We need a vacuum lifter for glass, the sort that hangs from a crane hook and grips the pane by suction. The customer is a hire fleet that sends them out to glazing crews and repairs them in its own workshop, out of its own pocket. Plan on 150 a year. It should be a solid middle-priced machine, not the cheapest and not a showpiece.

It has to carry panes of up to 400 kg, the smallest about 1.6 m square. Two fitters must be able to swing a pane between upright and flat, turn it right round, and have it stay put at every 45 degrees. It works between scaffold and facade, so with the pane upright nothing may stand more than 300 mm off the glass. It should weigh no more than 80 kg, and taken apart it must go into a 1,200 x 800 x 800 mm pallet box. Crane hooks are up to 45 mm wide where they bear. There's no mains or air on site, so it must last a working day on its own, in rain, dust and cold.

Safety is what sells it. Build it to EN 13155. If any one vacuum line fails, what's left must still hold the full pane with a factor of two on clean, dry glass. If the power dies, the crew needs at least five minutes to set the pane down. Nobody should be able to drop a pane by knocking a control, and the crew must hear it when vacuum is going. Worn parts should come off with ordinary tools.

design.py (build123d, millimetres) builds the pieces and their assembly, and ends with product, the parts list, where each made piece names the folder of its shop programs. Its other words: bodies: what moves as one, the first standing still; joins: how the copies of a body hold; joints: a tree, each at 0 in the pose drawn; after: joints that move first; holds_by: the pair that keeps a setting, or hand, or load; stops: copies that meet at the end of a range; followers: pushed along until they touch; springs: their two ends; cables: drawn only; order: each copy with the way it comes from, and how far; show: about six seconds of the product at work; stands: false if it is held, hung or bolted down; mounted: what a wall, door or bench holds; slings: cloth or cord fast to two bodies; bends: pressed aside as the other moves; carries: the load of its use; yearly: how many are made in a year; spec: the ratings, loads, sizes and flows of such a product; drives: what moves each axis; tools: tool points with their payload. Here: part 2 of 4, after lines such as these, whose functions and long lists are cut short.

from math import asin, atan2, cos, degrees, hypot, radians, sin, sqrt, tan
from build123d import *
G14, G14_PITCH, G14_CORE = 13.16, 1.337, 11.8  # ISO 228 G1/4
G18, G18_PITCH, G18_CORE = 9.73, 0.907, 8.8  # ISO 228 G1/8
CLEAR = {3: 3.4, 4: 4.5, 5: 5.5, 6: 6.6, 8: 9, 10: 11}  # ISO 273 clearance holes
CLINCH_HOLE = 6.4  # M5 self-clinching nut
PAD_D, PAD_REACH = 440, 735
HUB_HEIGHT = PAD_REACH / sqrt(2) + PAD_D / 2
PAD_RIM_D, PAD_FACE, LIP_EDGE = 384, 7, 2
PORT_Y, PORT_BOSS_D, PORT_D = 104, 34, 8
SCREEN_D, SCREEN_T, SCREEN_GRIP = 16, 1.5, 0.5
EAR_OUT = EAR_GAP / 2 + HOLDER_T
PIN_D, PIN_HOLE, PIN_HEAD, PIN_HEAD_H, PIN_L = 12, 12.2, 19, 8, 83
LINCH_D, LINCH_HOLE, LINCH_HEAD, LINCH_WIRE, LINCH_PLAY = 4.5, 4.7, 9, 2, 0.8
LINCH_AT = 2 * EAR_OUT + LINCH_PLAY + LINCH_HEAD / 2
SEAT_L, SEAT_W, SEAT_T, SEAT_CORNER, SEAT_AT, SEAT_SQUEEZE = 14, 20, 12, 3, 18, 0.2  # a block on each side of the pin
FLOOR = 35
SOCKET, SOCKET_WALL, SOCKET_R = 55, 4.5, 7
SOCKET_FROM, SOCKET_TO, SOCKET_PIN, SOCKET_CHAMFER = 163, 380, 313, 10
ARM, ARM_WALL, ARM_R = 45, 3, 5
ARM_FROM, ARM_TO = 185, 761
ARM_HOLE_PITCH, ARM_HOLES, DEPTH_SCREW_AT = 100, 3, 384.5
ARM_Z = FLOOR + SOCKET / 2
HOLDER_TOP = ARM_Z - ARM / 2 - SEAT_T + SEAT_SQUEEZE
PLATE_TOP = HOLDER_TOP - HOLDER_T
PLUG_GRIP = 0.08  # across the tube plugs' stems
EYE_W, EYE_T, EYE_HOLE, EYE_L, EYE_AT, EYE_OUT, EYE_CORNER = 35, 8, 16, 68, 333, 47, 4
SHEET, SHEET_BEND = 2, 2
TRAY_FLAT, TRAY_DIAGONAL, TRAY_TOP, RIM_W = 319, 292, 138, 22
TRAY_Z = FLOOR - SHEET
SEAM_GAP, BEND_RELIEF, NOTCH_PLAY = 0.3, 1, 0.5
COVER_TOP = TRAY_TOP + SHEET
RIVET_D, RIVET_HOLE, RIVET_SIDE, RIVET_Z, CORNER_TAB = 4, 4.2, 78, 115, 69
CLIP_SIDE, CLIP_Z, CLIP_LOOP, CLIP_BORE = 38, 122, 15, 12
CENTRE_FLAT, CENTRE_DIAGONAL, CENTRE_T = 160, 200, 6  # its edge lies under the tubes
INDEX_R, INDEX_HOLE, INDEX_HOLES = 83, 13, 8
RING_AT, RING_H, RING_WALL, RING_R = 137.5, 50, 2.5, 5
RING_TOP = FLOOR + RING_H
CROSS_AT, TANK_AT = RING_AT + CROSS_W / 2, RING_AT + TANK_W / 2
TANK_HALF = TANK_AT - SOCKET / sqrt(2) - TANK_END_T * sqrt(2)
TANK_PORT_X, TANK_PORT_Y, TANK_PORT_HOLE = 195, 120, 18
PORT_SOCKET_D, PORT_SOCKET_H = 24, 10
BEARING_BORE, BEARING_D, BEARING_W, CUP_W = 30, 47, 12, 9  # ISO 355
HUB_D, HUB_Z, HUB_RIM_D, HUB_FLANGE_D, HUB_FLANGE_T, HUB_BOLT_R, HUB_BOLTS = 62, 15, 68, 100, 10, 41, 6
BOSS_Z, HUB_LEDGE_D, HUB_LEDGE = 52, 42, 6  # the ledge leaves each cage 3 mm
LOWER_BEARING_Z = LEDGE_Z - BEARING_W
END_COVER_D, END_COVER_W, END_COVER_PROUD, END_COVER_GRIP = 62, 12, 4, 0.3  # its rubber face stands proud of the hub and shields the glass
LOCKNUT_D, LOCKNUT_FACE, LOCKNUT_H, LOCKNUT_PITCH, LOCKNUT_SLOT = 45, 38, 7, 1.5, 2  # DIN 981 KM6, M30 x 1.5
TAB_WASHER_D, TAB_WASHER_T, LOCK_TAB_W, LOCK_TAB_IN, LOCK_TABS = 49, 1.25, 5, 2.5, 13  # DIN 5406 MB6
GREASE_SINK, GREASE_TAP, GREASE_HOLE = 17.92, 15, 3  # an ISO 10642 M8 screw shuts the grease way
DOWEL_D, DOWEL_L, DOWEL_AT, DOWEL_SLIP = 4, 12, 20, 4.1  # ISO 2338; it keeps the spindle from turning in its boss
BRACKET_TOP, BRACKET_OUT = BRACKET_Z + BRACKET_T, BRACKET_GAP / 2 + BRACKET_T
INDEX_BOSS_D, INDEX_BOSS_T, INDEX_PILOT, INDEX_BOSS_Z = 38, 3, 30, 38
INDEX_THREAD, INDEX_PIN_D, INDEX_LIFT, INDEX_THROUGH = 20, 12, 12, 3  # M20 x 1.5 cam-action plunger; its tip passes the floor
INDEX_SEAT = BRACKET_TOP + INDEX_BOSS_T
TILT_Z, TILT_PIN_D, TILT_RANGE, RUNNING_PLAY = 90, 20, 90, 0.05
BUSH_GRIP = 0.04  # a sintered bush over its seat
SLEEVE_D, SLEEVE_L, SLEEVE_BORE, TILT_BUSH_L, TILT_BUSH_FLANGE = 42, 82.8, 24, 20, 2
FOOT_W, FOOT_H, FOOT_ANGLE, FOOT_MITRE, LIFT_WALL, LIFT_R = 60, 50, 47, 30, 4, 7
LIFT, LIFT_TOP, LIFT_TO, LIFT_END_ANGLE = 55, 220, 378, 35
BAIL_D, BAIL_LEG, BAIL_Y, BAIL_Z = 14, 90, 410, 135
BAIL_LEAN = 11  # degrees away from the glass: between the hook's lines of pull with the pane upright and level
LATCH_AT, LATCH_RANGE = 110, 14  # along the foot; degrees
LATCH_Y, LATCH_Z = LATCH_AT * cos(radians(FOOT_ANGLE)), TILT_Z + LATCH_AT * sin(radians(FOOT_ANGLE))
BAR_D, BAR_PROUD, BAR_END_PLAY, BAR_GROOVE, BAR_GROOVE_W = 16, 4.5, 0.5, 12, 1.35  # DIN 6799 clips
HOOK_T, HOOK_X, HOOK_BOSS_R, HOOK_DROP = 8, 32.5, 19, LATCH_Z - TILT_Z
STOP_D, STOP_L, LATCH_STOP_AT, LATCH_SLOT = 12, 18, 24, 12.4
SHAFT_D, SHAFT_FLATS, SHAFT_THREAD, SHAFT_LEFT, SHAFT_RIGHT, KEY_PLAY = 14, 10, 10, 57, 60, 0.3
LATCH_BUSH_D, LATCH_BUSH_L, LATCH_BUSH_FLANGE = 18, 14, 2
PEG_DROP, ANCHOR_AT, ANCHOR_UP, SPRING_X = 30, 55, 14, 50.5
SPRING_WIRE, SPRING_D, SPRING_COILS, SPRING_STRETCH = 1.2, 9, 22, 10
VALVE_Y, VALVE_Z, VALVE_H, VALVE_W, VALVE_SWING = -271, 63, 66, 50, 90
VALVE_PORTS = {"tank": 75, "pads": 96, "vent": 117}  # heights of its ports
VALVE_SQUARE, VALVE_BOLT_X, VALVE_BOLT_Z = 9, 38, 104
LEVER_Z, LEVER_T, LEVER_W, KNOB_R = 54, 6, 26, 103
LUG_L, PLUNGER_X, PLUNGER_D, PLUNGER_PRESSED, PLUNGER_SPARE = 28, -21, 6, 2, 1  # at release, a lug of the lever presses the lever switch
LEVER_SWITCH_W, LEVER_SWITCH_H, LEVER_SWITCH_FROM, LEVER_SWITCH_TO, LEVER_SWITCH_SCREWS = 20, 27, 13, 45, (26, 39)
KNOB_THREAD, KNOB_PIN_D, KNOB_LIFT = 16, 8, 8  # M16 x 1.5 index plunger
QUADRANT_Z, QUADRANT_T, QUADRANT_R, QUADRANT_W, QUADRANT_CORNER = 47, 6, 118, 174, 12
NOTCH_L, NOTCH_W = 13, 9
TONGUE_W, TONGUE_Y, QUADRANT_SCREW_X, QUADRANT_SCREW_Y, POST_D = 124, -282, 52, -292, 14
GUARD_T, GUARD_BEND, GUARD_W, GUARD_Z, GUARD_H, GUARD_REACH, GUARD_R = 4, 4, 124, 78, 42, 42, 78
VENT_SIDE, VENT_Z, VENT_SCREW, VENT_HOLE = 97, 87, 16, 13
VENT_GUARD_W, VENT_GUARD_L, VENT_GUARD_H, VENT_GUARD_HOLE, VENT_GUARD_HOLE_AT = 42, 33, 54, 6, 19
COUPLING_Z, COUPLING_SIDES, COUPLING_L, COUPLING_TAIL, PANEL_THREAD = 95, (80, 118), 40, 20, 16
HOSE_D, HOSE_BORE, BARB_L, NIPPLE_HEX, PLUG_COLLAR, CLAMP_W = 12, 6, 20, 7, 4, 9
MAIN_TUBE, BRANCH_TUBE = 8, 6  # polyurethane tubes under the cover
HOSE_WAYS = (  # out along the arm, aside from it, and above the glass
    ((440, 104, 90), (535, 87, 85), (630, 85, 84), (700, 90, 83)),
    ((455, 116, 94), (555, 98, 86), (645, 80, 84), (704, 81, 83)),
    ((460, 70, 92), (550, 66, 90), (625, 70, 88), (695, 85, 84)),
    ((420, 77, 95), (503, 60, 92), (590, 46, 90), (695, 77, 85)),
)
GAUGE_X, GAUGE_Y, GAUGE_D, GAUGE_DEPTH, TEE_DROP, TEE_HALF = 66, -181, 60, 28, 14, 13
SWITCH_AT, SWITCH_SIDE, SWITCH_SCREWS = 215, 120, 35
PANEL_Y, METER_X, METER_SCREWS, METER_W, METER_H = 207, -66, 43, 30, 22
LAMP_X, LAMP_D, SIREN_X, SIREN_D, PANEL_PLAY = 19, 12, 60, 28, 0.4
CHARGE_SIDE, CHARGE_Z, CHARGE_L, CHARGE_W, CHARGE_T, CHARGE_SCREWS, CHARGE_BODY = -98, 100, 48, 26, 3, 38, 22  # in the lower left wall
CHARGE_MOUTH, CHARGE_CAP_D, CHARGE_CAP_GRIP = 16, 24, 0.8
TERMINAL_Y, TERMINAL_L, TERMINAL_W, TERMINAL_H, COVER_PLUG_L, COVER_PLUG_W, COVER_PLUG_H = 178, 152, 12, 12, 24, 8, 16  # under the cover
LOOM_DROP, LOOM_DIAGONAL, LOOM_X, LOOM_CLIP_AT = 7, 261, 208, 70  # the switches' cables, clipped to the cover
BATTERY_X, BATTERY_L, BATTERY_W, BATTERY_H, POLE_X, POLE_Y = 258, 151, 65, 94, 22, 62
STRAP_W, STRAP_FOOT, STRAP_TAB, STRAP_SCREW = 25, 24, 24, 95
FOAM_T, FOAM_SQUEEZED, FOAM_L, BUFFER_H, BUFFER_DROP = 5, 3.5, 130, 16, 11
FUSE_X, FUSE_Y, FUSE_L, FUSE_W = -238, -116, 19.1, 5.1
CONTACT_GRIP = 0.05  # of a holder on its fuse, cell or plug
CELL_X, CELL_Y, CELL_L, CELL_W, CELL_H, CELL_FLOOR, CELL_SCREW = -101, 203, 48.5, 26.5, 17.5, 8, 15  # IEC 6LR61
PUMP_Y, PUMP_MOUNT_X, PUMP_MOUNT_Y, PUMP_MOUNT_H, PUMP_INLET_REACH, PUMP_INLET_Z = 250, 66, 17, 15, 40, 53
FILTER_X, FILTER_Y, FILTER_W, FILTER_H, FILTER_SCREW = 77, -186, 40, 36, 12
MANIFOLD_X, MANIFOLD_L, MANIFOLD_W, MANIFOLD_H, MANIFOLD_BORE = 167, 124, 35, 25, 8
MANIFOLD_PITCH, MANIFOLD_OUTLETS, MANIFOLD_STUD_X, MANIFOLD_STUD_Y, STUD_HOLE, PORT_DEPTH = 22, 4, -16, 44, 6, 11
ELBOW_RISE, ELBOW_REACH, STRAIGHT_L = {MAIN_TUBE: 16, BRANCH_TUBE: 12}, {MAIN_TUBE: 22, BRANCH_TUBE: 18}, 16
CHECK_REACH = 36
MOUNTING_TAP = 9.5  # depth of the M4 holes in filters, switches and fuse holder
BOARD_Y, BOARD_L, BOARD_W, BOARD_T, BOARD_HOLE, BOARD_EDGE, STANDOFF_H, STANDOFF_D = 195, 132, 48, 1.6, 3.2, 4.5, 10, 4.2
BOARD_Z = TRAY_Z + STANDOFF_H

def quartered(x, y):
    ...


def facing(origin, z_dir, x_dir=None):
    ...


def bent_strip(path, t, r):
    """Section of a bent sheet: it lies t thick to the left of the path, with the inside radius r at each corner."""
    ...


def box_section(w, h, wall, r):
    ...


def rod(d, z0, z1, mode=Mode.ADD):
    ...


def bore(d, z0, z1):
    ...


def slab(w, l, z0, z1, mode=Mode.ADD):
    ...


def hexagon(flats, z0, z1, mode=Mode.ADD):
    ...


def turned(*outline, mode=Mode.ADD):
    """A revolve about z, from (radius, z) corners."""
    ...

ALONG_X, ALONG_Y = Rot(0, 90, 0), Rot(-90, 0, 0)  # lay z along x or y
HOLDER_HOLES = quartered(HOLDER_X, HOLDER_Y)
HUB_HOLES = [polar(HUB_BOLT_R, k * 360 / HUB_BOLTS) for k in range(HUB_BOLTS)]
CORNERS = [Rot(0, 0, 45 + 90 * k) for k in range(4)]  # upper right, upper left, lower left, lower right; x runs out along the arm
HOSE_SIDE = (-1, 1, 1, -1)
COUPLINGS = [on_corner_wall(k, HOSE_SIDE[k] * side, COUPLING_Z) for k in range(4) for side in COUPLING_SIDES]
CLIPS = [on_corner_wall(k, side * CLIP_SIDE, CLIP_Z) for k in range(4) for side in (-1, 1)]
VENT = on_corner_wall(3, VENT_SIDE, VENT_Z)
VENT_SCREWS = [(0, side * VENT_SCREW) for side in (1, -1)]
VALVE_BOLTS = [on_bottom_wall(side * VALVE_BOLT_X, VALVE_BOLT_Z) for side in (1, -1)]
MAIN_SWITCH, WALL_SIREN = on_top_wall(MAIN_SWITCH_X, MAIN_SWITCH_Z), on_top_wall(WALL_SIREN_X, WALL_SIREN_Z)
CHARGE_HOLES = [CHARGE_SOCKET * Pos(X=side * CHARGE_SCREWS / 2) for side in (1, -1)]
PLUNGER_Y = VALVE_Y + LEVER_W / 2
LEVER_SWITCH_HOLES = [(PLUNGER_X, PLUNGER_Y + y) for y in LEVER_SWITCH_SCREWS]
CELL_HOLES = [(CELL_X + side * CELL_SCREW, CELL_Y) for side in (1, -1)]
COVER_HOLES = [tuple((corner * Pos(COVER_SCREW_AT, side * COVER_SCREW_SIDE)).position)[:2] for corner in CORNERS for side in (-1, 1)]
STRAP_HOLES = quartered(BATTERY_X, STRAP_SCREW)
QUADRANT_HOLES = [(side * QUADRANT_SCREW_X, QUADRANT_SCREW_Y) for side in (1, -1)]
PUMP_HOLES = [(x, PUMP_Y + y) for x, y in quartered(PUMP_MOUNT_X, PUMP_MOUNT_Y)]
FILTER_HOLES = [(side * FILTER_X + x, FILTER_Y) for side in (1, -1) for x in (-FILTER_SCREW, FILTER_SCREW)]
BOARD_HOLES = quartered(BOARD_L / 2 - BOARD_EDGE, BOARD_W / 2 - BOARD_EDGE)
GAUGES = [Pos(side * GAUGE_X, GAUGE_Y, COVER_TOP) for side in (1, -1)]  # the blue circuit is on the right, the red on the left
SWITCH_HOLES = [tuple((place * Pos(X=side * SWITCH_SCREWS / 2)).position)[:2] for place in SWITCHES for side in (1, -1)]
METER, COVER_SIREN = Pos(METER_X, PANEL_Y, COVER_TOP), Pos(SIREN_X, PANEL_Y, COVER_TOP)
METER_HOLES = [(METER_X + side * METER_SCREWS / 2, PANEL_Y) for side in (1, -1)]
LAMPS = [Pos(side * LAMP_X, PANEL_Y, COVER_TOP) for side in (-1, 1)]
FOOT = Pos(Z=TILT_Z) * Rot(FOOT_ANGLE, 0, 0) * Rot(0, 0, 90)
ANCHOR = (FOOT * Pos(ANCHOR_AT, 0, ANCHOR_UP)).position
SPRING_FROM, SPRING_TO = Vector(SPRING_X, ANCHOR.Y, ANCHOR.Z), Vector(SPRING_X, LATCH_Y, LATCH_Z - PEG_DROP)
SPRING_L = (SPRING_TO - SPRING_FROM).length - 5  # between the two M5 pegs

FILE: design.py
def make_latch_spring():
    with BuildPart() as spring:
        rod(SPRING_D, 0, SPRING_L)
        bore(SPRING_D - 2 * SPRING_WIRE, 0, SPRING_L)
    return spring.part


# Valve lever, guards and what the cover hides

def make_valve_lever():
    with BuildPart() as lever:
        with BuildSketch():
            with Locations((KNOB_R / 2, 0)):
                SlotCenterToCenter(KNOB_R, LEVER_W)
            Rectangle(LUG_L, LEVER_W, rotation=-VALVE_SWING / 2, align=(Align.MIN, Align.CENTER))
            Rectangle(VALVE_SQUARE + KEY_PLAY, VALVE_SQUARE + KEY_PLAY, mode=Mode.SUBTRACT)
            with Locations((KNOB_R, 0)):
                Circle(KNOB_THREAD / 2, mode=Mode.SUBTRACT)
        extrude(amount=LEVER_T)
    return lever.part


def make_quadrant():
    wall = -TRAY_FLAT - VALVE_Y - SEAM_GAP
    with BuildPart() as quadrant:
        with BuildSketch() as outline:
            with Locations((0, wall)):
                Rectangle(QUADRANT_W, QUADRANT_R, align=(Align.CENTER, Align.MAX))
            Circle(QUADRANT_R, mode=Mode.INTERSECT)
            fillet([v for v in outline.vertices() if v.Y < wall - 1], QUADRANT_CORNER)
            with Locations((0, TONGUE_Y - VALVE_Y)):
                Rectangle(TONGUE_W, QUADRANT_R / 2, align=(Align.CENTER, Align.MAX))
            with PolarLocations(KNOB_R, 2, 270 - VALVE_SWING / 2, 2 * VALVE_SWING):  # release and grip
                SlotOverall(NOTCH_L, NOTCH_W, mode=Mode.SUBTRACT)
            with Locations(*((x, y - VALVE_Y) for x, y in QUADRANT_HOLES)):
                Circle(5 / 2, mode=Mode.SUBTRACT)  # M5
        extrude(amount=QUADRANT_T)
    return quadrant.part


def make_quadrant_post():
    with BuildPart() as post:
        rod(POST_D, 0, QUADRANT_Z - FLOOR)
        bore(CLEAR[5], 0, QUADRANT_Z - FLOOR)
    return post.part


def make_valve_guard():
    root = GUARD_T + GUARD_BEND
    with BuildPart() as guard:
        with BuildSketch(Plane.YZ):
            add(bent_strip([(-GUARD_REACH, 0), (0, 0), (0, GUARD_H)], GUARD_T, GUARD_BEND))
        extrude(amount=GUARD_W / 2, both=True)
        fillet(guard.edges().filter_by(Axis.Y).group_by(Axis.Z)[-1], 2 * GUARD_T)
        with BuildSketch():
            with Locations((0, GUARD_R - GUARD_REACH)):
                Circle(GUARD_R)
            with Locations((0, -root)):
                Rectangle(GUARD_W, root, align=(Align.CENTER, Align.MIN))
        extrude(amount=GUARD_H, mode=Mode.INTERSECT)
        with Locations(*(Pos(side * VALVE_BOLT_X, 0, VALVE_BOLT_Z - GUARD_Z) * ALONG_Y for side in (1, -1))):
            bore(CLEAR[6], -GUARD_T, 0)
    return guard.part


def make_vent_guard():
    half = VENT_GUARD_W / 2
    with BuildPart() as guard:
        with BuildSketch(Plane.XZ):
            add(bent_strip([(-half, VENT_GUARD_L), (-half, 0), (half, 0), (half, VENT_GUARD_L)], SHEET, SHEET_BEND))
        extrude(amount=VENT_GUARD_H / 2, both=True)
        fillet(guard.edges().filter_by(Axis.X).group_by(Axis.Z)[-1], SHEET)
        bore(VENT_HOLE, 0, SHEET)
        with Locations(*VENT_SCREWS):
            bore(CLEAR[4], 0, SHEET)
        with Locations(*(Pos(x, y, VENT_GUARD_HOLE_AT) * ALONG_X for x, y in VENT_SCREWS)):
            bore(VENT_GUARD_HOLE, -half, half)
    return guard.part


def make_battery_strap():
    leg, side, top = BATTERY_L / 2 + FOAM_SQUEEZED, BATTERY_W / 2 + FOAM_SQUEEZED, BATTERY_H + FOAM_SQUEEZED
    end = leg + SHEET + STRAP_FOOT
    with BuildPart() as strap:
        with BuildSketch(Plane.YZ):
            add(bent_strip([(-end, 0), (-leg, 0), (-leg, top), (leg, top), (leg, 0), (end, 0)], SHEET, SHEET_BEND))
        extrude(amount=STRAP_W / 2, both=True)
        with BuildSketch(Plane.XZ):
            add(bent_strip([(-side, top - STRAP_TAB), (-side, top), (side, top), (side, top - STRAP_TAB)], SHEET, SHEET_BEND))
        extrude(amount=STRAP_W / 2, both=True)
        with Locations((0, STRAP_SCREW), (0, -STRAP_SCREW)):
            bore(CLINCH_HOLE, 0, SHEET)
    return strap.part


def make_battery_foam():
    with BuildPart() as foam:
        slab(STRAP_W, FOAM_L, 0, FOAM_T)
    return foam.part


def make_battery_buffer():
    with BuildPart() as buffer:
        slab(STRAP_W, BUFFER_H, 0, FOAM_T)
    return buffer.part


OUTLETS = [(k - (MANIFOLD_OUTLETS - 1) / 2) * MANIFOLD_PITCH for k in range(MANIFOLD_OUTLETS)]
MANIFOLD_STUDS = [(MANIFOLD_STUD_X, side * MANIFOLD_STUD_Y) for side in (1, -1)]


def make_manifold():
    half, top = MANIFOLD_L / 2, MANIFOLD_H / 2
    with BuildPart() as manifold:
        with Locations((top - MANIFOLD_W / 2, 0)):
            Box(MANIFOLD_W, MANIFOLD_L, MANIFOLD_H)
        with Locations(ALONG_Y, Rot(90, 0, 0)):
            bore(MANIFOLD_BORE, 0, half)
            bore(G14_CORE, half - PORT_DEPTH - 3, half)
            bore(G14, half - PORT_DEPTH, half)
        with Locations(*((0, y) for y in OUTLETS)):
            bore(G18_CORE, 0, top)
            bore(G18, top - 8, top)
        with Locations(*MANIFOLD_STUDS):
            bore(STUD_HOLE, -top, top)
    return manifold.part


def make_relay_board():
    with BuildPart() as board:
        with BuildSketch():
            Rectangle(BOARD_L, BOARD_W)
            with Locations(*BOARD_HOLES):
                Circle(BOARD_HOLE / 2, mode=Mode.SUBTRACT)
        extrude(amount=BOARD_T)
    return board.part


# Standard parts

def shank(d, length):
    turned((0, 0), (0, -length), (d / 2 - 0.5, -length), (d / 2, 0.5 - length), (d / 2, 0))


def cap_screw(d, length):
    head, key = {5: (8.5, 4), 8: (13, 6)}[d]
    with BuildPart() as screw:
        turned((0, 0), (head / 2, 0), (head / 2, 0.9 * d), (head / 2 - 0.1 * d, d), (0, d))
        shank(d, length)
        hexagon(key, 0.45 * d, d, Mode.SUBTRACT)
    return screw.part


def domed_head(d, height, rim, top):
    with BuildSketch() as section:
        with BuildLine():
            Polyline((top / 2, height), (0, height), (0, 0), (d / 2, 0), (d / 2, rim))
            RadiusArc((top / 2, height), (d / 2, rim), 0.55 * d)
        make_face()
    add(Solid.revolve(Plane.XZ * section.face(), 360, Axis.Z))


def button_screw(d, length):
    head, key = {4: (7.6, 2.5), 5: (9.5, 3), 8: (14, 5)}[d]
    with BuildPart() as screw:
        domed_head(head, 0.55 * d, 0.08 * d, 1.25 * key)
        shank(d, length)
        hexagon(key, 0.2 * d, d, Mode.SUBTRACT)
    return screw.part


def pan_screw(d, length):
    head, height = {3: (5.6, 2.4), 5: (9.5, 3.7)}[d]
    with BuildPart() as screw:
        domed_head(head, height, 0.45 * height, 0.6 * head)
        shank(d, length)
        with PolarLocations(0, 2, angular_range=180):
            slab(d, d / 5, height / 2, height, Mode.SUBTRACT)
    return screw.part


def hex_body(flats, z0, z1):
    rise = flats / 2 * tan(radians(30))
    hexagon(flats, z0, z1)
    turned((0, z0), (flats / 2, z0), (0.58 * flats, z0 + 0.16 * rise), (0.58 * flats, z1 - 0.16 * rise), (flats / 2, z1), (0, z1), mode=Mode.INTERSECT)


def nut(d, flats, height, locking=0):
    with BuildPart() as piece:
        hex_body(flats, 0, height)
        if locking:
            turned((0, height), (0.47 * flats, height), (0.4 * flats, height + locking), (0, height + locking))
        bore(d, 0, height + locking)
    return piece.part


def ring(inside, outside, height):
    with BuildPart() as piece:
        rod(outside, 0, height)
        bore(inside, 0, height)
    return piece.part


def flanged_bush(inside, outside, length, flange_d, flange_t):
    with BuildPart() as bush:
        turned((inside / 2, flange_t), (inside / 2, flange_t - length), (outside / 2 - 0.5, flange_t - length), (outside / 2, flange_t - length + 0.5), (outside / 2, 0), (flange_d / 2, 0), (flange_d / 2, flange_t))
    return bush.part


def make_holder_screw():
    return cap_screw(8, 18)


def make_anchor_screw():
    return cap_screw(5, 30)


def make_peg_screw():
    return cap_screw(5, 20)


def make_m8_screw():
    return button_screw(8, 16)


def make_long_m5_screw():
    return button_screw(5, 20)


def make_m5_screw():
    return button_screw(5, 10)


def make_m4_screw():
    return button_screw(4, 8)


def make_long_m4_screw():
    return button_screw(4, 10)


def make_slide_screw():
    return button_screw(4, 16)


def make_depth_screw():
    return button_screw(4, 6)


def make_cover_screw():
    return pan_screw(5, 10)


def make_meter_screw():
    return pan_screw(3, 10)


def make_board_screw():
    return pan_screw(3, 6)


def make_grease_screw():
    with BuildPart() as screw:
        shank(8, 12)
        turned((0, 0), (0, -GREASE_SINK / 2), (GREASE_SINK / 2, 0))
        hexagon(5, -3.8, 0, Mode.SUBTRACT)
    return screw.part


def make_valve_bolt():
    with BuildPart() as bolt:
        hex_body(10, 0, 4)
        shank(6, 20)
    return bolt.part


def make_holder_washer():
    return ring(8.4, 16, 1.6)


def make_switch_washer():
    return ring(4.3, 9, 0.8)


def make_guard_washer():
    return ring(6.4, 12, 1.6)


def make_latch_washer():
    return ring(10.5, 20, 2)


def make_tilt_washer():
    return ring(8.4, 24, 2)


def make_lever_washer():
    return ring(5.3, 15, 1.2)


def make_latch_nut():
    return nut(10, 16, 8.4, 3)


def make_manifold_nut():
    return nut(5, 8, 4.7, 1.5)


def make_peg_nut():
    return nut(5, 8, 4.7)


def make_meter_nut():
    return nut(3, 5.5, 2.4)


def make_lamp_nut():
    return nut(LAMP_D, 16, 4)


def make_panel_nut():
    return nut(PANEL_THREAD, 20, 5)


def make_siren_nut():
    return nut(SIREN_D, 32, 5)


def make_gauge_nut():
    return ring(GAUGE_D, GAUGE_D + 7, 6)


def make_clinch_nut():
    with BuildPart() as piece:
        turned((2.5, -0.9), (CLINCH_HOLE / 2, -0.9), (CLINCH_HOLE / 2, 0), (4.35, 0), (4.35, 2), (2.5, 2))
    return piece.part


def make_standoff():
    return ring(3, STANDOFF_D, STANDOFF_H)


def make_rivet():
    with BuildPart() as rivet:
        with Locations(Pos(), Pos(Z=-2 * SHEET) * Rot(180, 0, 0)):
            domed_head(7, 2.4, 0.1, 1)
        rod(RIVET_D, -2 * SHEET, 0)
    return rivet.part


def make_dowel():
    r = DOWEL_D / 2
    with BuildPart() as dowel:
        turned((0, 0), (r - 0.4, 0), (r, 0.4), (r, DOWEL_L - 0.4), (r - 0.4, DOWEL_L), (0, DOWEL_L))
    return dowel.part


WELD_STUD_L = 35


def make_weld_stud():
    with BuildPart() as stud:
        rod(5, 0, WELD_STUD_L)
    return stud.part


def make_tilt_bush():
    return flanged_bush(TILT_PIN_D, SLEEVE_BORE + BUSH_GRIP, TILT_BUSH_L, 28, TILT_BUSH_FLANGE)


def make_latch_bush():
    return flanged_bush(SHAFT_D, LATCH_BUSH_D + BUSH_GRIP, LATCH_BUSH_L, 22, LATCH_BUSH_FLANGE)


def make_bearing_cone():
    with BuildPart() as cone:  # with its rollers; the wide face is on z = 0
        turned((BEARING_BORE / 2 + 0.3, 0), (19, 0), (19, 1.5), (22.25, 2), (22.25, BEARING_W - CUP_W), (20.45, BEARING_W - 1), (17.5, BEARING_W - 1), (17.5, BEARING_W),
               (BEARING_BORE / 2, BEARING_W), (BEARING_BORE / 2, 0.3))
    return cone.part


def make_bearing_cup():
    with BuildPart() as cup:
        turned((22.3, BEARING_W - CUP_W), (BEARING_D / 2, BEARING_W - CUP_W), (BEARING_D / 2, BEARING_W), (20.5, BEARING_W), (20.5, BEARING_W - 1))
    return cup.part


def make_locknut():
    r = LOCKNUT_D / 2
    with BuildPart() as piece:
        turned((BEARING_BORE / 2, 0), (LOCKNUT_FACE / 2, 0), (r, 2), (r, LOCKNUT_H), (BEARING_BORE / 2, LOCKNUT_H))
        with PolarLocations(r, 4):
            slab(2 * LOCKNUT_SLOT, LOCK_TAB_W, 0, LOCKNUT_H, Mode.SUBTRACT)
    return piece.part


def make_tab_washer():
    """Its inner tab lies in the spindle's keyway, and one outer tab is bent into a slot of the nut."""
    bent, tab_w = LOCKNUT_D / 2 - LOCKNUT_SLOT + 0.1, LOCK_TAB_W - 0.2
    with BuildPart() as washer:
        with BuildSketch():
            Circle(LOCKNUT_FACE / 2)
            with PolarLocations(0, LOCK_TABS - 1, 360 / LOCK_TABS, 360 - 360 / LOCK_TABS):
                Rectangle(TAB_WASHER_D / 2, tab_w, align=(Align.MIN, Align.CENTER))
            Circle((BEARING_BORE + 0.1) / 2, mode=Mode.SUBTRACT)
            with Locations((BEARING_BORE / 2 - LOCK_TAB_IN, 0)):
                Rectangle(bent - BEARING_BORE / 2 + LOCK_TAB_IN, tab_w, align=(Align.MIN, Align.CENTER))
        extrude(amount=TAB_WASHER_T)
        with Locations((bent + TAB_WASHER_T / 2, 0)):
            slab(TAB_WASHER_T, tab_w, 0, TAB_WASHER_T + LOCKNUT_H / 2)
    return washer.part


def make_end_cover():
    with BuildPart() as cover:
        rod(END_COVER_D + END_COVER_GRIP, 0, END_COVER_W)
        bore(END_COVER_D - 4, 1.5, END_COVER_W)
    return cover.part


def make_bar_clip():
    with BuildPart() as clip:
        with BuildSketch():
            Circle(11.5)
            Circle(BAR_GROOVE / 2, mode=Mode.SUBTRACT)
            with Locations((11.5, 0)):
                Rectangle(23, 10.3, mode=Mode.SUBTRACT)
        extrude(amount=1.3)
    return clip.part


V_RING_H, V_RING_STRETCH, V_RING_PRESS = 8, 2, 1  # nearly as fitted: a free VA-60 is 54 inside and 9 high


def make_v_ring():
    r = (HUB_D - V_RING_STRETCH) / 2
    with BuildPart() as seal:
        turned((r, 0), (r + 6, 0), (r + 6, 3.5), (r + 3, 4), (r + 7, V_RING_H - 1), (r + 7, V_RING_H), (r + 5, V_RING_H), (r, 4.5))
    return seal.part


def tube_plug(size, wall, r, head):
    with BuildPart() as plug:
        with BuildSketch():
            RectangleRounded(size, size, r)
        extrude(amount=head)
        stem = size - 2 * wall + PLUG_GRIP
        extrude(box_section(stem, stem, 1.5, r - wall + PLUG_GRIP / 2), 12, dir=(0, 0, -1))
    return plug.part


def make_socket_plug():
    return tube_plug(SOCKET, SOCKET_WALL, SOCKET_R, 4)


def make_arm_plug():
    return tube_plug(ARM, ARM_WALL, ARM_R, 2)


def make_linch_pin():
    with BuildPart() as pin:  # x runs along the cross pin, toward its tip
        rod(LINCH_D, -19, 12)
        slab(LINCH_HEAD, LINCH_HEAD, PIN_D / 2, 19)
    return pin.part


def make_linch_ring():
    with BuildPart() as clip:
        with Locations(((LINCH_D + LINCH_WIRE) / 2, 0, -1)):
            Torus(16, LINCH_WIRE / 2, rotation=(0, 90, 0))
        slab(LINCH_HEAD, LINCH_HEAD, PIN_D / 2, 19, Mode.SUBTRACT)
    return clip.part


def make_latch_handle():
    with BuildPart() as handle:
        turned((0, 0), (9, 0), (10.5, 30), (10.5, 49), (8.5, 52), (0, 52))
        shank(8, HOOK_T)
    return handle.part


def make_index_body():
    low = INDEX_BOSS_Z - INDEX_SEAT
    with BuildPart() as body:
        hex_body(26, 0, 10)
        rod(INDEX_THREAD, low, 0)
        rod(22, 10, 22)
        bore(INDEX_PIN_D + RUNNING_PLAY, low, 22)
    return body.part


def make_index_pin():
    r, tip = INDEX_PIN_D / 2, FLOOR - CENTRE_T - INDEX_THROUGH - INDEX_SEAT
    with BuildPart() as pin:
        turned((0, tip), (r - 1, tip), (r, tip + 1), (r, 22), (11.2, 22), (11.2, 13), (15, 13), (15, 28), (12, 33), (10, 33), (10, 45), (8.5, 47), (0, 47))
        hexagon(10, 44, 47, Mode.SUBTRACT)
        with Locations(Pos(Z=39) * Rot(0, -90, 0)):
            turned((0, 0), (4.5, 0), (4.5, 15), (5, 15), (5, 48), (3.5, 50), (0, 50))
    return pin.part


def make_knob_body():
    with BuildPart() as body:
        hex_body(22, 0, 8)
        rod(KNOB_THREAD, -LEVER_T, 0)
        rod(18, 8, 32)
        bore(KNOB_PIN_D + RUNNING_PLAY, -LEVER_T, 32)
    return body.part


def make_knob():
    r, tip = KNOB_PIN_D / 2, QUADRANT_Z - LEVER_Z - LEVER_T
    with BuildPart() as knob:
        turned((0, tip), (r - 0.5, tip), (r, tip + 0.5), (r, 32), (9, 32), (9, 42), (0, 42))
        with BuildSketch(Plane.XY.offset(42)):
            Circle(18.5)
            with PolarLocations(22.5, 7):
                Circle(7, mode=Mode.SUBTRACT)
        extrude(amount=10)
        rod(15, 52, 53)
    return knob.part


VALVE_CORE = 30


def valve_height(port):
    return VALVE_PORTS[port] - VALVE_Z


VALVE_MOUTHS = [facing((side * VALVE_W / 2, 0, valve_height(port)), (side, 0, 0), (0, 1, 0)) for port, side in (("tank", 1), ("tank", -1), ("pads", 1), ("pads", -1), ("vent", 1))]
VALVE_BACK = -TRAY_FLAT + SHEET - VALVE_Y


def make_valve_body():
    with BuildPart() as body:
        with Locations((0, (VALVE_BACK + VALVE_W / 2) / 2)):
            slab(VALVE_W, VALVE_W / 2 - VALVE_BACK, 0, VALVE_H)
        with Locations((0, VALVE_BACK + 7, VALVE_BOLT_Z - VALVE_Z)):
            Box(2 * VALVE_BOLT_X + 18, 14, 24)
        with Locations(*(Pos(side * VALVE_BOLT_X, VALVE_BACK, VALVE_BOLT_Z - VALVE_Z) * ALONG_Y for side in (1, -1))):
            bore(6, 0, 14)
        bore(VALVE_CORE + RUNNING_PLAY, 3, VALVE_H - 3)
        bore(14 + RUNNING_PLAY, 0, 3)
        with Locations(*VALVE_MOUTHS):
            bore(G14, -9, 0)
            bore(6, -VALVE_W / 2, 0)
    return body.part


def make_valve_rotor():
    """At release it joins both circuits' pads to the vent; a quarter turn on, it joins each to its own reservoir."""
    low, r = LEVER_Z - VALVE_Z, VALVE_CORE / 2
    with BuildPart() as rotor:
        rod(VALVE_CORE, 3 + RUNNING_PLAY, VALVE_H - 3 - RUNNING_PLAY)
        rod(14, low + LEVER_T, 4)
        with Locations(Rot(0, 0, 45)):
            slab(VALVE_SQUARE, VALVE_SQUARE, low + 0.2, low + LEVER_T)
        bore(5, low, low + 11)
        with PolarLocations(r, 2):
            slab(12, 6, valve_height("pads") - 3, valve_height("vent") + 3, Mode.SUBTRACT)
        with PolarLocations(r, 2, 90):
            slab(12, 6, valve_height("tank") - 3, valve_height("pads") + 3, Mode.SUBTRACT)
        with Locations(Pos(Z=valve_height("vent")) * ALONG_X):
            bore(6, -r, r)
    return rotor.part


VENT_INLET = facing((-26, 14, -16), (-1, 0, 0))


def make_vent_valve():
    with BuildPart() as valve:
        slab(30, 2 * VENT_SCREW + 12, -26, -SHEET)
        rod(12, -SHEET, 6)
        rod(9, 6, 11)
        with Locations(*VENT_SCREWS):
            bore(4, -10, -SHEET)
        with Locations(Pos(0, 14, -16) * Rot(0, -90, 0)):
            rod(14, 0, 26)
            bore(MAIN_TUBE, 14, 26)
        with Locations(Pos(0, -10, -16) * Rot(0, -90, 0)):  # silencer
            rod(10, 0, 26)
    return valve.part


def pipe_thread(tube):
    return (G14, 8, 17) if tube == MAIN_TUBE else (G18, 6, 13)


def elbow(tube, reach):
    """A swivel push-in elbow; the tube leaves along x."""
    thread, length, flats = pipe_thread(tube)
    rise = ELBOW_RISE[tube]
    with BuildPart() as fitting:
        hexagon(flats, 0, 5)
        rod(thread, -length, 0)
        rod(tube + 5, 5, rise + tube / 2 + 3)
        with Locations(Pos(Z=rise) * ALONG_X):
            rod(tube + 4.5, 0, reach)
            bore(tube, reach - 12, reach)
            bore(tube - 2.5, 0, reach)
        bore(tube - 2, -length, rise + 2)
    return fitting.part


def straight(tube):
    with BuildPart() as fitting:
        hexagon(17, 0, 6)
        rod(G14, -8, 0)
        rod(tube + 5, 6, STRAIGHT_L)
        bore(tube, 4, STRAIGHT_L)
        bore(tube - 2, -8, 4)
    return fitting.part


def make_main_elbow():
    return elbow(MAIN_TUBE, ELBOW_REACH[MAIN_TUBE])


def make_branch_elbow():
    return elbow(BRANCH_TUBE, ELBOW_REACH[BRANCH_TUBE])


def make_check_valve():
    return elbow(MAIN_TUBE, CHECK_REACH)


def make_main_connector():
    return straight(MAIN_TUBE)


def make_branch_connector():
    return straight(BRANCH_TUBE)


def make_gauge_tee():
    with BuildPart() as tee:
        hexagon(14, -9, 0)
        rod(11, -TEE_DROP - 6, -9)
        with Locations(Pos(Z=-TEE_DROP) * ALONG_X):
            rod(10.5, -TEE_HALF, TEE_HALF)
            bore(BRANCH_TUBE, -TEE_HALF, TEE_HALF)
        bore(G18, -8, 0)
        bore(4, -TEE_DROP, 0)
    return tee.part


def make_filter_head():
    with BuildPart() as head:  # the bowl hangs toward -y
        Box(FILTER_W, 30, FILTER_H)
        with Locations(Rot(90, 0, 0)):
            bore(30, 7, 15)
            bore(8, 0, 7)
        with Locations(ALONG_X, Rot(0, -90, 0)):
            bore(G14, FILTER_W / 2 - 9, FILTER_W / 2)
        with Locations(Rot(0, -90, 0)):
            bore(6, 0, FILTER_W / 2)
        with Locations(Pos(X=12) * Rot(90, 0, 0)):
            bore(4.5, 0, 8)
        with Locations((FILTER_SCREW, 0), (-FILTER_SCREW, 0)):
            bore(4, -FILTER_H / 2, MOUNTING_TAP - FILTER_H / 2)
            bore(4, FILTER_H / 2 - MOUNTING_TAP, FILTER_H / 2)
    return head.part


def make_filter_bowl():
    with BuildPart() as bowl:
        turned((0, 62), (0, 64), (10, 64), (16, 58), (16, 15), (15, 15), (15, 7), (13.5, 7), (13.5, 57), (9, 62))
    return bowl.part


def make_filter_element():
    with BuildPart() as element:
        rod(16, 7, 40)
        bore(10, 7, 37)
    return element.part


def make_coupling():
    with BuildPart() as coupling:
        hex_body(21, 0, 14)
        hexagon(17, 14, 22)
        turned((0, 22), (8, 22), (9.5, 25), (9.5, 29), (8.5, 29.5), (8.5, 34.5), (9.5, 35), (9.5, COUPLING_L - 2), (7, COUPLING_L), (0, COUPLING_L))
        rod(PANEL_THREAD, -11, 0)
        rod(11, -COUPLING_TAIL, -11)
        bore(9, COUPLING_L - 16, COUPLING_L)
        bore(5, -COUPLING_TAIL, COUPLING_L)
        bore(BRANCH_TUBE, -COUPLING_TAIL, -8)
    return coupling.part


def barb(z):
    r = HOSE_BORE / 2
    turned((0, z), (r + 0.3, z), (r + 0.3, z + BARB_L - 5), (r + 0.7, z + BARB_L - 5), (r, z + BARB_L), (0, z + BARB_L))


def make_hose_plug():
    with BuildPart() as plug:
        rod(9, -16, 0)
        rod(HOSE_D, 0, PLUG_COLLAR)
        barb(PLUG_COLLAR)
        bore(4.5, -16, PLUG_COLLAR + BARB_L)
    return plug.part


def make_hose_nipple():
    with BuildPart() as nipple:
        hex_body(17, 0, NIPPLE_HEX)
        rod(G14, -9, 0)
        barb(NIPPLE_HEX)
        bore(4.5, -9, NIPPLE_HEX + BARB_L)
    return nipple.part


def make_hose_clamp():
    r = HOSE_D / 2
    with BuildPart() as clamp:
        rod(HOSE_D + 1.4, 0, CLAMP_W)
        with Locations(Pos(r + 3.6, 0, CLAMP_W / 2) * ALONG_Y):
            rod(7.5, -7, 6)
            hexagon(7, 6, 11)
        bore(HOSE_D - 0.4, 0, CLAMP_W)
    return clamp.part


def make_inlet_screen():
    with BuildPart() as screen:
        rod(SCREEN_D, 0, SCREEN_T)
        with GridLocations(2.6, 2.6, 3, 3):
            slab(2, 2, 0, SCREEN_T, Mode.SUBTRACT)
    return screen.part


HOSE_COUPLING = (1, 1, 0, 0)  # which of each pair of couplings feeds the outer pad


def hose(k):
    side = HOSE_SIDE[k]
    start = Vector(TRAY_DIAGONAL + COUPLING_L + PLUG_COLLAR, side * COUPLING_SIDES[HOSE_COUPLING[k]], COUPLING_Z)
    end = Vector(PAD_REACH, side * PORT_Y, PLATE_TOP + NIPPLE_HEX)
    off_plug, off_nipple = start + Vector(BARB_L + 1, 0, 0), end + Vector(0, 0, BARB_L + 1)
    with BuildPart() as piece:
        with BuildLine() as way:
            Line(start, off_plug)
            Spline(off_plug, *((x, side * y, z) for x, y, z in HOSE_WAYS[k]), off_nipple, tangents=((1, 0, 0), (0, 0, -1)))
            Line(off_nipple, end)
        with BuildSketch(Plane(start, z_dir=(1, 0, 0))):
            Circle(HOSE_D / 2)
            Circle(HOSE_BORE / 2, mode=Mode.SUBTRACT)
        sweep(path=way.wire())
    return piece.part


def make_upper_red_hose():
    return hose(0)


def make_upper_blue_hose():
    return hose(1)


def make_lower_red_hose():
    return hose(2)


def make_lower_blue_hose():
    return hose(3)


def make_gauge():
    r = GAUGE_D / 2
    with BuildPart() as gauge:
        turned((0, -GAUGE_DEPTH), (r, -GAUGE_DEPTH), (r, 0), (r + 2, 0), (r + 2, 2), (r - 1, 4.5), (r - 3, 4.5), (r - 3, -3), (0, -3))
        rod(G18, -GAUGE_DEPTH - 8, -GAUGE_DEPTH)
        bore(3, -GAUGE_DEPTH - 8, -GAUGE_DEPTH)
    return gauge.part


def make_gauge_dial():
    with BuildPart() as dial:
        rod(GAUGE_D - 6, -3, -2)
        rod(2, -2, 0)
        with PolarLocations(GAUGE_D / 2 - 8, 11, -45, 297):  # 0 to -1 bar
            slab(5, 0.8, -2.4, -2, Mode.SUBTRACT)
    return dial.part


def make_gauge_needle():
    with BuildPart() as needle:
        rod(7, -2, 0.5)
        with BuildSketch(Plane.XY.offset(-1).rotated((0, 0, -45))):
            Polygon((-10, -2.5), (23, -0.4), (23, 0.4), (-10, 2.5), align=None)
        extrude(amount=0.6)
        bore(2, -2, 0)
    return needle.part


def make_gauge_window():
    with BuildPart() as window:
        rod(GAUGE_D - 6, 2, 3.5)
    return window.part


SWITCH_INLET, SWITCH_LEAD = facing((-10, 0, -40), (-1, 0, 0)), facing((SWITCH_SCREWS / 2 + 16, 0, -LOOM_DROP), (1, 0, 0))


def make_vacuum_switch():
    with BuildPart() as switch:
        with BuildSketch():
            SlotCenterToCenter(SWITCH_SCREWS, 20)
        extrude(amount=-24)
        with Locations((6, 0)):
            rod(12, -46, -24)
        with Locations(SWITCH_INLET):
            rod(10.5, -16, 0)
            bore(BRANCH_TUBE, -11, 0)
        with Locations(SWITCH_LEAD):
            rod(8, -10, 0)
        with Locations((SWITCH_SCREWS / 2, 0), (-SWITCH_SCREWS / 2, 0)):
            bore(4, -MOUNTING_TAP, 0)
    return switch.part


def tabs(pitch, z):
    with Locations((pitch / 2, 0), (-pitch / 2, 0)):
        slab(0.8, TAB_BLADE, z - TAB_REACH, z)


TAB_BLADE, TAB_REACH, METER_DEPTH, LAMP_DEPTH, SIREN_DEPTH, MAIN_SWITCH_DEPTH, CHARGE_DEPTH = 4.8, 6, 26, 22, 18, 18, 16


def make_battery_meter():
    with BuildPart() as meter:
        with BuildSketch() as bezel:
            Polygon((27, 0), (18, 15.5), (-18, 15.5), (-27, 0), (-18, -15.5), (18, -15.5), align=None)
            fillet(bezel.vertices(), 3)
        extrude(amount=3)
        slab(METER_W, METER_H, -METER_DEPTH, 0)
        with GridLocations(2.6, 0, 10, 1):
            slab(1.8, 5, 2.4, 3, Mode.SUBTRACT)
        with Locations((METER_SCREWS / 2, 0), (-METER_SCREWS / 2, 0)):
            bore(CLEAR[3], 0, 3)
        tabs(5, -METER_DEPTH)
    return meter.part


def make_lamp():
    with BuildPart() as lamp:
        domed_head(LAMP_D + 5, 5, 1.5, 5)
        rod(LAMP_D, -LAMP_DEPTH, 0)
        tabs(4, -LAMP_DEPTH)
    return lamp.part


def make_siren():
    with BuildPart() as siren:
        turned((0, -SIREN_DEPTH), (SIREN_D / 2, -SIREN_DEPTH), (SIREN_D / 2, 0), (16.5, 0), (16.5, 4), (13, 5), (13, 10), (0, 10))
        bore(4, 3, 10)
        with PolarLocations(7, 3):
            slab(2, 7, 8, 10, Mode.SUBTRACT)
        tabs(5, -SIREN_DEPTH)
    return siren.part

def make_main_switch():
    with BuildPart() as switch:
        slab(28, 16, -MAIN_SWITCH_DEPTH, -SHEET)
        rod(LAMP_D, -SHEET, 8)
        turned((0, 8), (2, 8), (3.2, 17), (2, 19), (0, 19))
        tabs(18, -MAIN_SWITCH_DEPTH)
    return switch.part


def make_charge_socket():
    with BuildPart() as socket:
        with BuildSketch():
            RectangleRounded(CHARGE_L, CHARGE_W, 4)
            with Locations((CHARGE_SCREWS / 2, 0), (-CHARGE_SCREWS / 2, 0)):
                Circle(CLEAR[3] / 2, mode=Mode.SUBTRACT)
        extrude(amount=CHARGE_T)
        rod(CHARGE_BODY, -CHARGE_DEPTH, 0)
        bore(CHARGE_MOUTH, -2, CHARGE_T)
        with Locations((3.5, 0), (-3.5, 0)):  # sunk female contacts
            bore(2.5, -12, -2)
    return socket.part


def make_charge_cap():
    with BuildPart() as cap:
        rod(CHARGE_CAP_D, 0, 2)
        rod(CHARGE_MOUTH + CHARGE_CAP_GRIP, -4, 0)
        bore(CHARGE_MOUTH - 3, -4, 0)
        with Locations((0, CHARGE_CAP_D / 2)):  # a tab to pull it by
            slab(8, 10, 0.5, 2)
    return cap.part


LEVER_SWITCH_LEADS = [Pos(side * 5, LEVER_SWITCH_TO - 6, LEVER_SWITCH_H + 5) for side in (1, -1)]
PLUNGER_AXIS = Pos(Z=LEVER_Z + LEVER_T / 2 - FLOOR) * ALONG_Y


def make_lever_switch():
    with BuildPart() as switch:  # the pressed plunger's tip is at y = 0
        with Locations((0, (LEVER_SWITCH_FROM + LEVER_SWITCH_TO) / 2)):
            slab(LEVER_SWITCH_W, LEVER_SWITCH_TO - LEVER_SWITCH_FROM, 0, LEVER_SWITCH_H)
        with Locations(PLUNGER_AXIS):
            rod(PLUNGER_D + 3, 5, LEVER_SWITCH_FROM)
            bore(PLUNGER_D + RUNNING_PLAY, 5, 20 + PLUNGER_SPARE)
        with Locations(*LEVER_SWITCH_LEADS):
            rod(7, -5, 0)
        with Locations(*((0, y) for y in LEVER_SWITCH_SCREWS)):
            bore(4, 0, MOUNTING_TAP)
    return switch.part


def make_switch_plunger():
    r = PLUNGER_D / 2
    with BuildPart() as plunger:
        turned((0, 0), (r - 2, 0), (r, 1), (r, 20), (0, 20))
    return plunger.part


def make_cell_holder():
    with BuildPart() as holder:
        slab(CELL_L + 6, CELL_W + 4, 0, CELL_FLOOR + CELL_H - 6)
        slab(CELL_L - CONTACT_GRIP, CELL_W + 0.5, CELL_FLOOR, CELL_FLOOR + CELL_H, Mode.SUBTRACT)
        with Locations((CELL_SCREW, 0), (-CELL_SCREW, 0)):
            bore(4, 0, CELL_FLOOR)
    return holder.part


def make_alarm_cell():
    with BuildPart() as cell:
        slab(CELL_L, CELL_W, 0, CELL_H)
        fillet(cell.edges().filter_by(Axis.X), 2)
    return cell.part


def make_cover_terminal():
    with BuildPart() as terminal:
        slab(TERMINAL_L, TERMINAL_W, -TERMINAL_H, 0)
        slab(COVER_PLUG_L, COVER_PLUG_W - CONTACT_GRIP, -TERMINAL_H, -TERMINAL_H / 2, Mode.SUBTRACT)
    return terminal.part


def make_cover_plug():
    with BuildPart() as plug:
        slab(COVER_PLUG_L, COVER_PLUG_W, -TERMINAL_H / 2 - COVER_PLUG_H, -TERMINAL_H / 2)
    return plug.part


def make_loom_clip():
    with BuildPart() as clip:  # the cable runs along x
        slab(14, 14, -2, 0)
        slab(8, 8, -LOOM_DROP - 4, -2)
        with Locations(Pos(Z=-LOOM_DROP) * ALONG_X):
            bore(5, -4, 4)
    return clip.part


def make_battery():
    with BuildPart() as battery:
        with BuildSketch():
            RectangleRounded(BATTERY_W, BATTERY_L, 3)
        extrude(amount=BATTERY_H)
        with Locations((POLE_X, POLE_Y - 6), (-POLE_X, POLE_Y - 6)):
            slab(7, 12, BATTERY_H, BATTERY_H + 5)
    return battery.part


def make_fuse_holder():
    with BuildPart() as holder:
        slab(30, 16, 0, 26)
        slab(FUSE_L, FUSE_W - CONTACT_GRIP, 20, 26, Mode.SUBTRACT)
        bore(4, 0, MOUNTING_TAP)
        with Locations((12.5, 0), (-12.5, 0)):
            slab(0.8, 6.3, 26, 26 + TAB_REACH)
    return holder.part


def make_fuse():
    with BuildPart() as fuse:
        slab(FUSE_L, FUSE_W, 20, 32)
    return fuse.part


def make_pump():
    with BuildPart() as pump:
        with Locations(Pos(Z=27) * ALONG_X):
            rod(48, -40, 40)
        with PolarLocations(PUMP_MOUNT_X, 2):
            slab(52, 52, 0, 45)
            slab(50, 50, 45, 46)
            slab(52, 52, 46, 60)
            with PolarLocations(20, 6):
                rod(5.5, 60, 62.5)
            with Locations((0, PUMP_MOUNT_Y), (0, -PUMP_MOUNT_Y)):
                bore(4, 0, 10)
            with Locations(Pos(Z=PUMP_INLET_Z) * ALONG_X):
                rod(13, 26, PUMP_INLET_REACH)
                bore(MAIN_TUBE, 28, PUMP_INLET_REACH)
            with Locations(Pos(Z=PUMP_INLET_Z) * Rot(0, -90, 0)):  # exhaust silencer
                rod(10, 26, 40)
        tabs(5, 50 + TAB_REACH)
    return pump.part


def make_pump_mount():
    with BuildPart() as mount:
        rod(15, 0, PUMP_MOUNT_H)
        rod(4, PUMP_MOUNT_H, PUMP_MOUNT_H + 8)
        bore(4, 0, 7.5)
    return mount.part


def make_cable_clip():
    with BuildPart() as clip:
        slab(10, 10, 0, 9)
        with Locations(Pos(Z=CLIP_LOOP) * ALONG_X):
            rod(CLIP_BORE + 3, -4, 4)
            bore(CLIP_BORE, -5, 5)
        bore(4, 0, 7.5)
    return clip.part


# Where the copies sit

HANG = Pos(Z=HUB_HEIGHT) * Rot(90, 0, 0)
FLIP = Rot(180, 0, 0)
SIDES = (1, -1)  # right, left


def across(x, y, z, side=1):
    """z runs along the tilt axis, to the right or the left; x points toward the bail."""
    return facing((x, y, z), (side, 0, 0), (0, 1, 0))


def from_behind(holes):
    return [Pos(x, y, TRAY_Z) * FLIP for x, y in holes]


def turned_to(side):
    return Rot(0, 0, 0 if side > 0 else 180)


ARMS = [corner * Pos(Z=ARM_Z) for corner in CORNERS]
PADS = [corner * Pos(X=PAD_REACH) * turned_to(side) for corner, side in zip(CORNERS, HOSE_SIDE)]
INNER_PADS = [corner * Pos(X=SOCKET_PIN) * turned_to(side) for corner, side in zip(CORNERS, (-1, 1, 1, 1))]  # holders only: the 400 kg set-up
HOLDERS = [pad * Pos(Z=PLATE_TOP) for pad in PADS + INNER_PADS]
HOLDER_WASHERS = [pad * Pos(x, y, HOLDER_TOP) for pad in PADS for x, y in HOLDER_HOLES]
HOLDER_SCREWS = [place * Pos(Z=1.6) for place in HOLDER_WASHERS]
CROSS_PINS = [pad * facing((0, -EAR_OUT, ARM_Z), (0, -1, 0), (1, 0, 0)) for pad in PADS + INNER_PADS]
LINCH_PINS = [pad * Pos(0, LINCH_AT - EAR_OUT, ARM_Z) * Rot(0, 0, 90) for pad in PADS + INNER_PADS]
SEATS = [pad * Pos(side * SEAT_AT, 0, HOLDER_TOP) for pad in PADS for side in SIDES]
SPACERS = [pad * facing((0, side * ARM / 2, ARM_Z), (0, side, 0)) for pad in PADS for side in SIDES]
NIPPLES = [pad * Pos(0, PORT_Y, PLATE_TOP) for pad in PADS]
SCREENS = [pad * Pos(0, PORT_Y, PAD_FACE + SCREEN_T) * FLIP for pad in PADS]
HOSE_PLUGS = [COUPLINGS[2 * k + HOSE_COUPLING[k]] * Pos(Z=COUPLING_L) for k in range(4)]
CLAMP_SET_BACK = 3
HOSE_CLAMPS = [place * Pos(Z=NIPPLE_HEX + CLAMP_SET_BACK) * Rot(0, 0, 90) for place in NIPPLES]
HOSE_CLAMPS += [place * Pos(Z=PLUG_COLLAR + CLAMP_SET_BACK) * Rot(0, 0, 90) for place in HOSE_PLUGS]
ARM_PLUGS = [arm * facing((ARM_TO, 0, 0), (1, 0, 0), (0, 1, 0)) for arm in ARMS]
DEPTH_SCREWS = [arm * Pos(DEPTH_SCREW_AT, 0, ARM / 2) for arm in ARMS]
SOCKET_PLUGS = [arm * facing((SOCKET_FROM, 0, 0), (-1, 0, 0), (0, 1, 0)) for arm in ARMS]
EYES = [CORNERS[k] * Pos(EYE_AT, -HOSE_SIDE[k] * EYE_OUT, FLOOR + SOCKET) * Rot(0, 0, -90 * HOSE_SIDE[k]) for k in (0, 1)]

CROSS_TUBES = [turned_to(side) * Pos(0, CROSS_AT, FLOOR + RING_H / 2) for side in SIDES]
TANKS = [Rot(0, 0, -90 * side) * Pos(0, TANK_AT, FLOOR + RING_H / 2) for side in SIDES]
TANK_ENDS = [tank * facing((side * TANK_HALF, 0, 0), (side, -1, 0), (side, 1, 0)) for tank in TANKS for side in SIDES]
PORT_SOCKETS = [Pos(side * TANK_PORT_X, end * TANK_PORT_Y, RING_TOP) for side in SIDES for end in SIDES]
CHECK_VALVES = [Pos(side * TANK_PORT_X, TANK_PORT_Y, RING_TOP + PORT_SOCKET_H) * Rot(0, 0, 90 + 45 * side) for side in SIDES]
TANK_ELBOWS = [Pos(side * TANK_PORT_X, -TANK_PORT_Y, RING_TOP + PORT_SOCKET_H) * Rot(0, 0, -90 - 45 * side) for side in SIDES]
MANIFOLDS = [turned_to(side) * Pos(MANIFOLD_X, 0, RING_TOP + MANIFOLD_H / 2) for side in SIDES]
WELD_STUDS = [manifold * Pos(x, y, -MANIFOLD_H / 2) for manifold in MANIFOLDS for x, y in MANIFOLD_STUDS]
MANIFOLD_NUTS = [stud * Pos(Z=MANIFOLD_H) for stud in WELD_STUDS]
OUTLET_SWIVEL = (-65, -50, -35, 30)  # from the lowest outlet up
OUTLET_ELBOWS = [Pos(side * MANIFOLD_X, y, RING_TOP + MANIFOLD_H) * Rot(0, 0, 90 + side * (swivel - 90)) for side in SIDES for y, swivel in zip(OUTLETS, OUTLET_SWIVEL)]
MANIFOLD_INLETS, MANIFOLD_ENDS = ([facing((side * MANIFOLD_X, end * MANIFOLD_L / 2, RING_TOP + MANIFOLD_H / 2), (0, end, 0), (1, 0, 0)) for side in SIDES] for end in (-1, 1))

VALVE = Pos(0, VALVE_Y, VALVE_Z)
RELEASE = Pos(0, VALVE_Y) * Rot(0, 0, 270 - VALVE_SWING / 2)
KNOB = RELEASE * Pos(KNOB_R, 0, LEVER_Z + LEVER_T)
LEVER_WASHER = Pos(0, VALVE_Y, LEVER_Z) * FLIP
FILTERS = [Pos(side * FILTER_X, FILTER_Y, FLOOR + FILTER_H / 2) * Rot(0, 0 if side > 0 else 180, 0) for side in SIDES]
TO_FILTER = Vector(0, FILTER_Y - VALVE_Y, FLOOR + FILTER_H / 2 - VALVE_PORTS["pads"])
VALVE_ELBOWS = [facing((side * VALVE_W / 2, VALVE_Y, VALVE_PORTS["pads"]), (side, 0, 0), TO_FILTER) for side in SIDES]
FILTER_INNER = [facing((side * (FILTER_X - FILTER_W / 2), FILTER_Y, FLOOR + FILTER_H / 2), (-side, 0, 0), -TO_FILTER) for side in SIDES]
FILTER_OUTER = [facing((side * (FILTER_X + FILTER_W / 2), FILTER_Y, FLOOR + FILTER_H / 2), (side, 0, 0), (0, 0, 1)) for side in SIDES]
VALVE_CONNECTORS = [VALVE * VALVE_MOUTHS[k] for k in (0, 1, 4)]
MAIN_ELBOWS = TANK_ELBOWS + VALVE_ELBOWS + FILTER_INNER + FILTER_OUTER
MAIN_CONNECTORS = MANIFOLD_INLETS + VALVE_CONNECTORS
TEES = [gauge * Pos(Z=-GAUGE_DEPTH) * Rot(0, 0, 90 - 45 * side) for gauge, side in zip(GAUGES, SIDES)]
GUARD_WASHERS = [place * Pos(Z=GUARD_T) for place in VALVE_BOLTS]
GUARD_BOLTS = [place * Pos(Z=1.6) for place in GUARD_WASHERS]
LEVER_SWITCH = Pos(PLUNGER_X, PLUNGER_Y, FLOOR)

BATTERIES = [turned_to(side) * Pos(BATTERY_X, 0, FLOOR) for side in SIDES]
BUFFERS = [battery * turned_to(side) * facing((x, y, BATTERY_H - BUFFER_DROP), (-x, -y, 0), (-y, x, 0))
           for battery in BATTERIES for side in SIDES for x, y in ((BATTERY_W / 2 + FOAM_SQUEEZED, 0), (0, BATTERY_L / 2 + FOAM_SQUEEZED))]
FUSE_HOLDER, PUMP = Pos(FUSE_X, FUSE_Y, FLOOR), Pos(0, PUMP_Y, FLOOR + PUMP_MOUNT_H)
BOARD, CELL_HOLDER, TERMINAL = Pos(0, BOARD_Y, BOARD_Z), Pos(CELL_X, CELL_Y, FLOOR), Pos(0, TERMINAL_Y, TRAY_TOP)
LOOM_CLIPS = [CORNERS[k] * Pos(LOOM_DIAGONAL, HOSE_SIDE[k] * LOOM_CLIP_AT, TRAY_TOP) * Rot(0, 0, 90) for k in (3, 2)]
LOOM_CLIPS += [Pos(x, y, TRAY_TOP) * Rot(0, 0, 90) for x, y in quartered(LOOM_X, LOOM_CLIP_AT)]
BEHIND_PANEL = Pos(Z=-SHEET) * FLIP
CLINCH_NUTS = [Pos(x, y, TRAY_TOP) * BEHIND_PANEL for x, y in COVER_HOLES] + [Pos(x, y, FLOOR + SHEET) for x, y in STRAP_HOLES]
PANEL_NUTS = [place * BEHIND_PANEL for place in COUPLINGS]
M3_SCREWS = [*(Pos(x, y, COVER_TOP + 3) for x, y in METER_HOLES), *(place * Pos(Z=CHARGE_T) for place in CHARGE_HOLES)]
M3_NUTS = [place * BEHIND_PANEL for place in (*(Pos(x, y, COVER_TOP) for x, y in METER_HOLES), *CHARGE_HOLES)]
SWITCH_WASHERS = [Pos(x, y, COVER_TOP) for x, y in SWITCH_HOLES]
LAMP_NUTS = [*(place * BEHIND_PANEL for place in LAMPS), MAIN_SWITCH]
SIRENS = [COVER_SIREN, WALL_SIREN]
CABLE_CLIPS = [place * BEHIND_PANEL for place in CLIPS]
M4_SCREWS = [*CLIPS, *from_behind(PUMP_HOLES + CELL_HOLES)]
LONG_M4_SCREWS = [*(VENT * Pos(x, y, SHEET) for x, y in VENT_SCREWS), *from_behind(FILTER_HOLES + [(FUSE_X, FUSE_Y)] + LEVER_SWITCH_HOLES), *(place * Pos(Z=0.8) for place in SWITCH_WASHERS)]
M5_SCREWS = [*from_behind(STRAP_HOLES), LEVER_WASHER * Pos(Z=1.2)]

BEARINGS = [Pos(Z=BOSS_Z) * FLIP, Pos(Z=LOWER_BEARING_Z)]
TAB_WASHER = Pos(Z=LOWER_BEARING_Z) * FLIP
INDEX = Pos(0, -INDEX_R, INDEX_SEAT)
TILT_WASHERS = [across(side * BRACKET_OUT, 0, TILT_Z, side) for side in SIDES]
M8_SCREWS = [*(Pos(x, y, FLOOR) for x, y in HUB_HOLES), *(place * Pos(Z=2) for place in TILT_WASHERS)]
LATCH_STOP = (FOOT * Pos(X=LATCH_AT - LATCH_STOP_AT)).position
BAIL = Pos(0, BAIL_Y, BAIL_Z) * Rot(BAIL_LEAN, 0, 0)
TILT_BUSHES = [across(side * SLEEVE_L / 2, 0, TILT_Z, side) for side in SIDES]
LATCH_BUSHES = [across(side * FOOT_W / 2, LATCH_Y, LATCH_Z, side) for side in SIDES]
LATCH_WASHERS = [across(side * (HOOK_X + HOOK_T), LATCH_Y, LATCH_Z, side) for side in SIDES]
LATCH_NUTS = [place * Pos(Z=2) for place in LATCH_WASHERS]
BAR_CLIPS = [across(side * (BRACKET_OUT + BAR_END_PLAY), LATCH_Y, TILT_Z, side) * Rot(0, 0, -90 * side) for side in SIDES]
PEG_HEAD = SPRING_X + 3
PEG_NUTS = [across(FOOT_W / 2, ANCHOR.Y, ANCHOR.Z), across(HOOK_X + HOOK_T, SPRING_TO.Y, SPRING_TO.Z)]
LIFT_AXIS = Pos(Z=LIFT_TOP - LIFT / 2) * Rot(0, 0, 90)
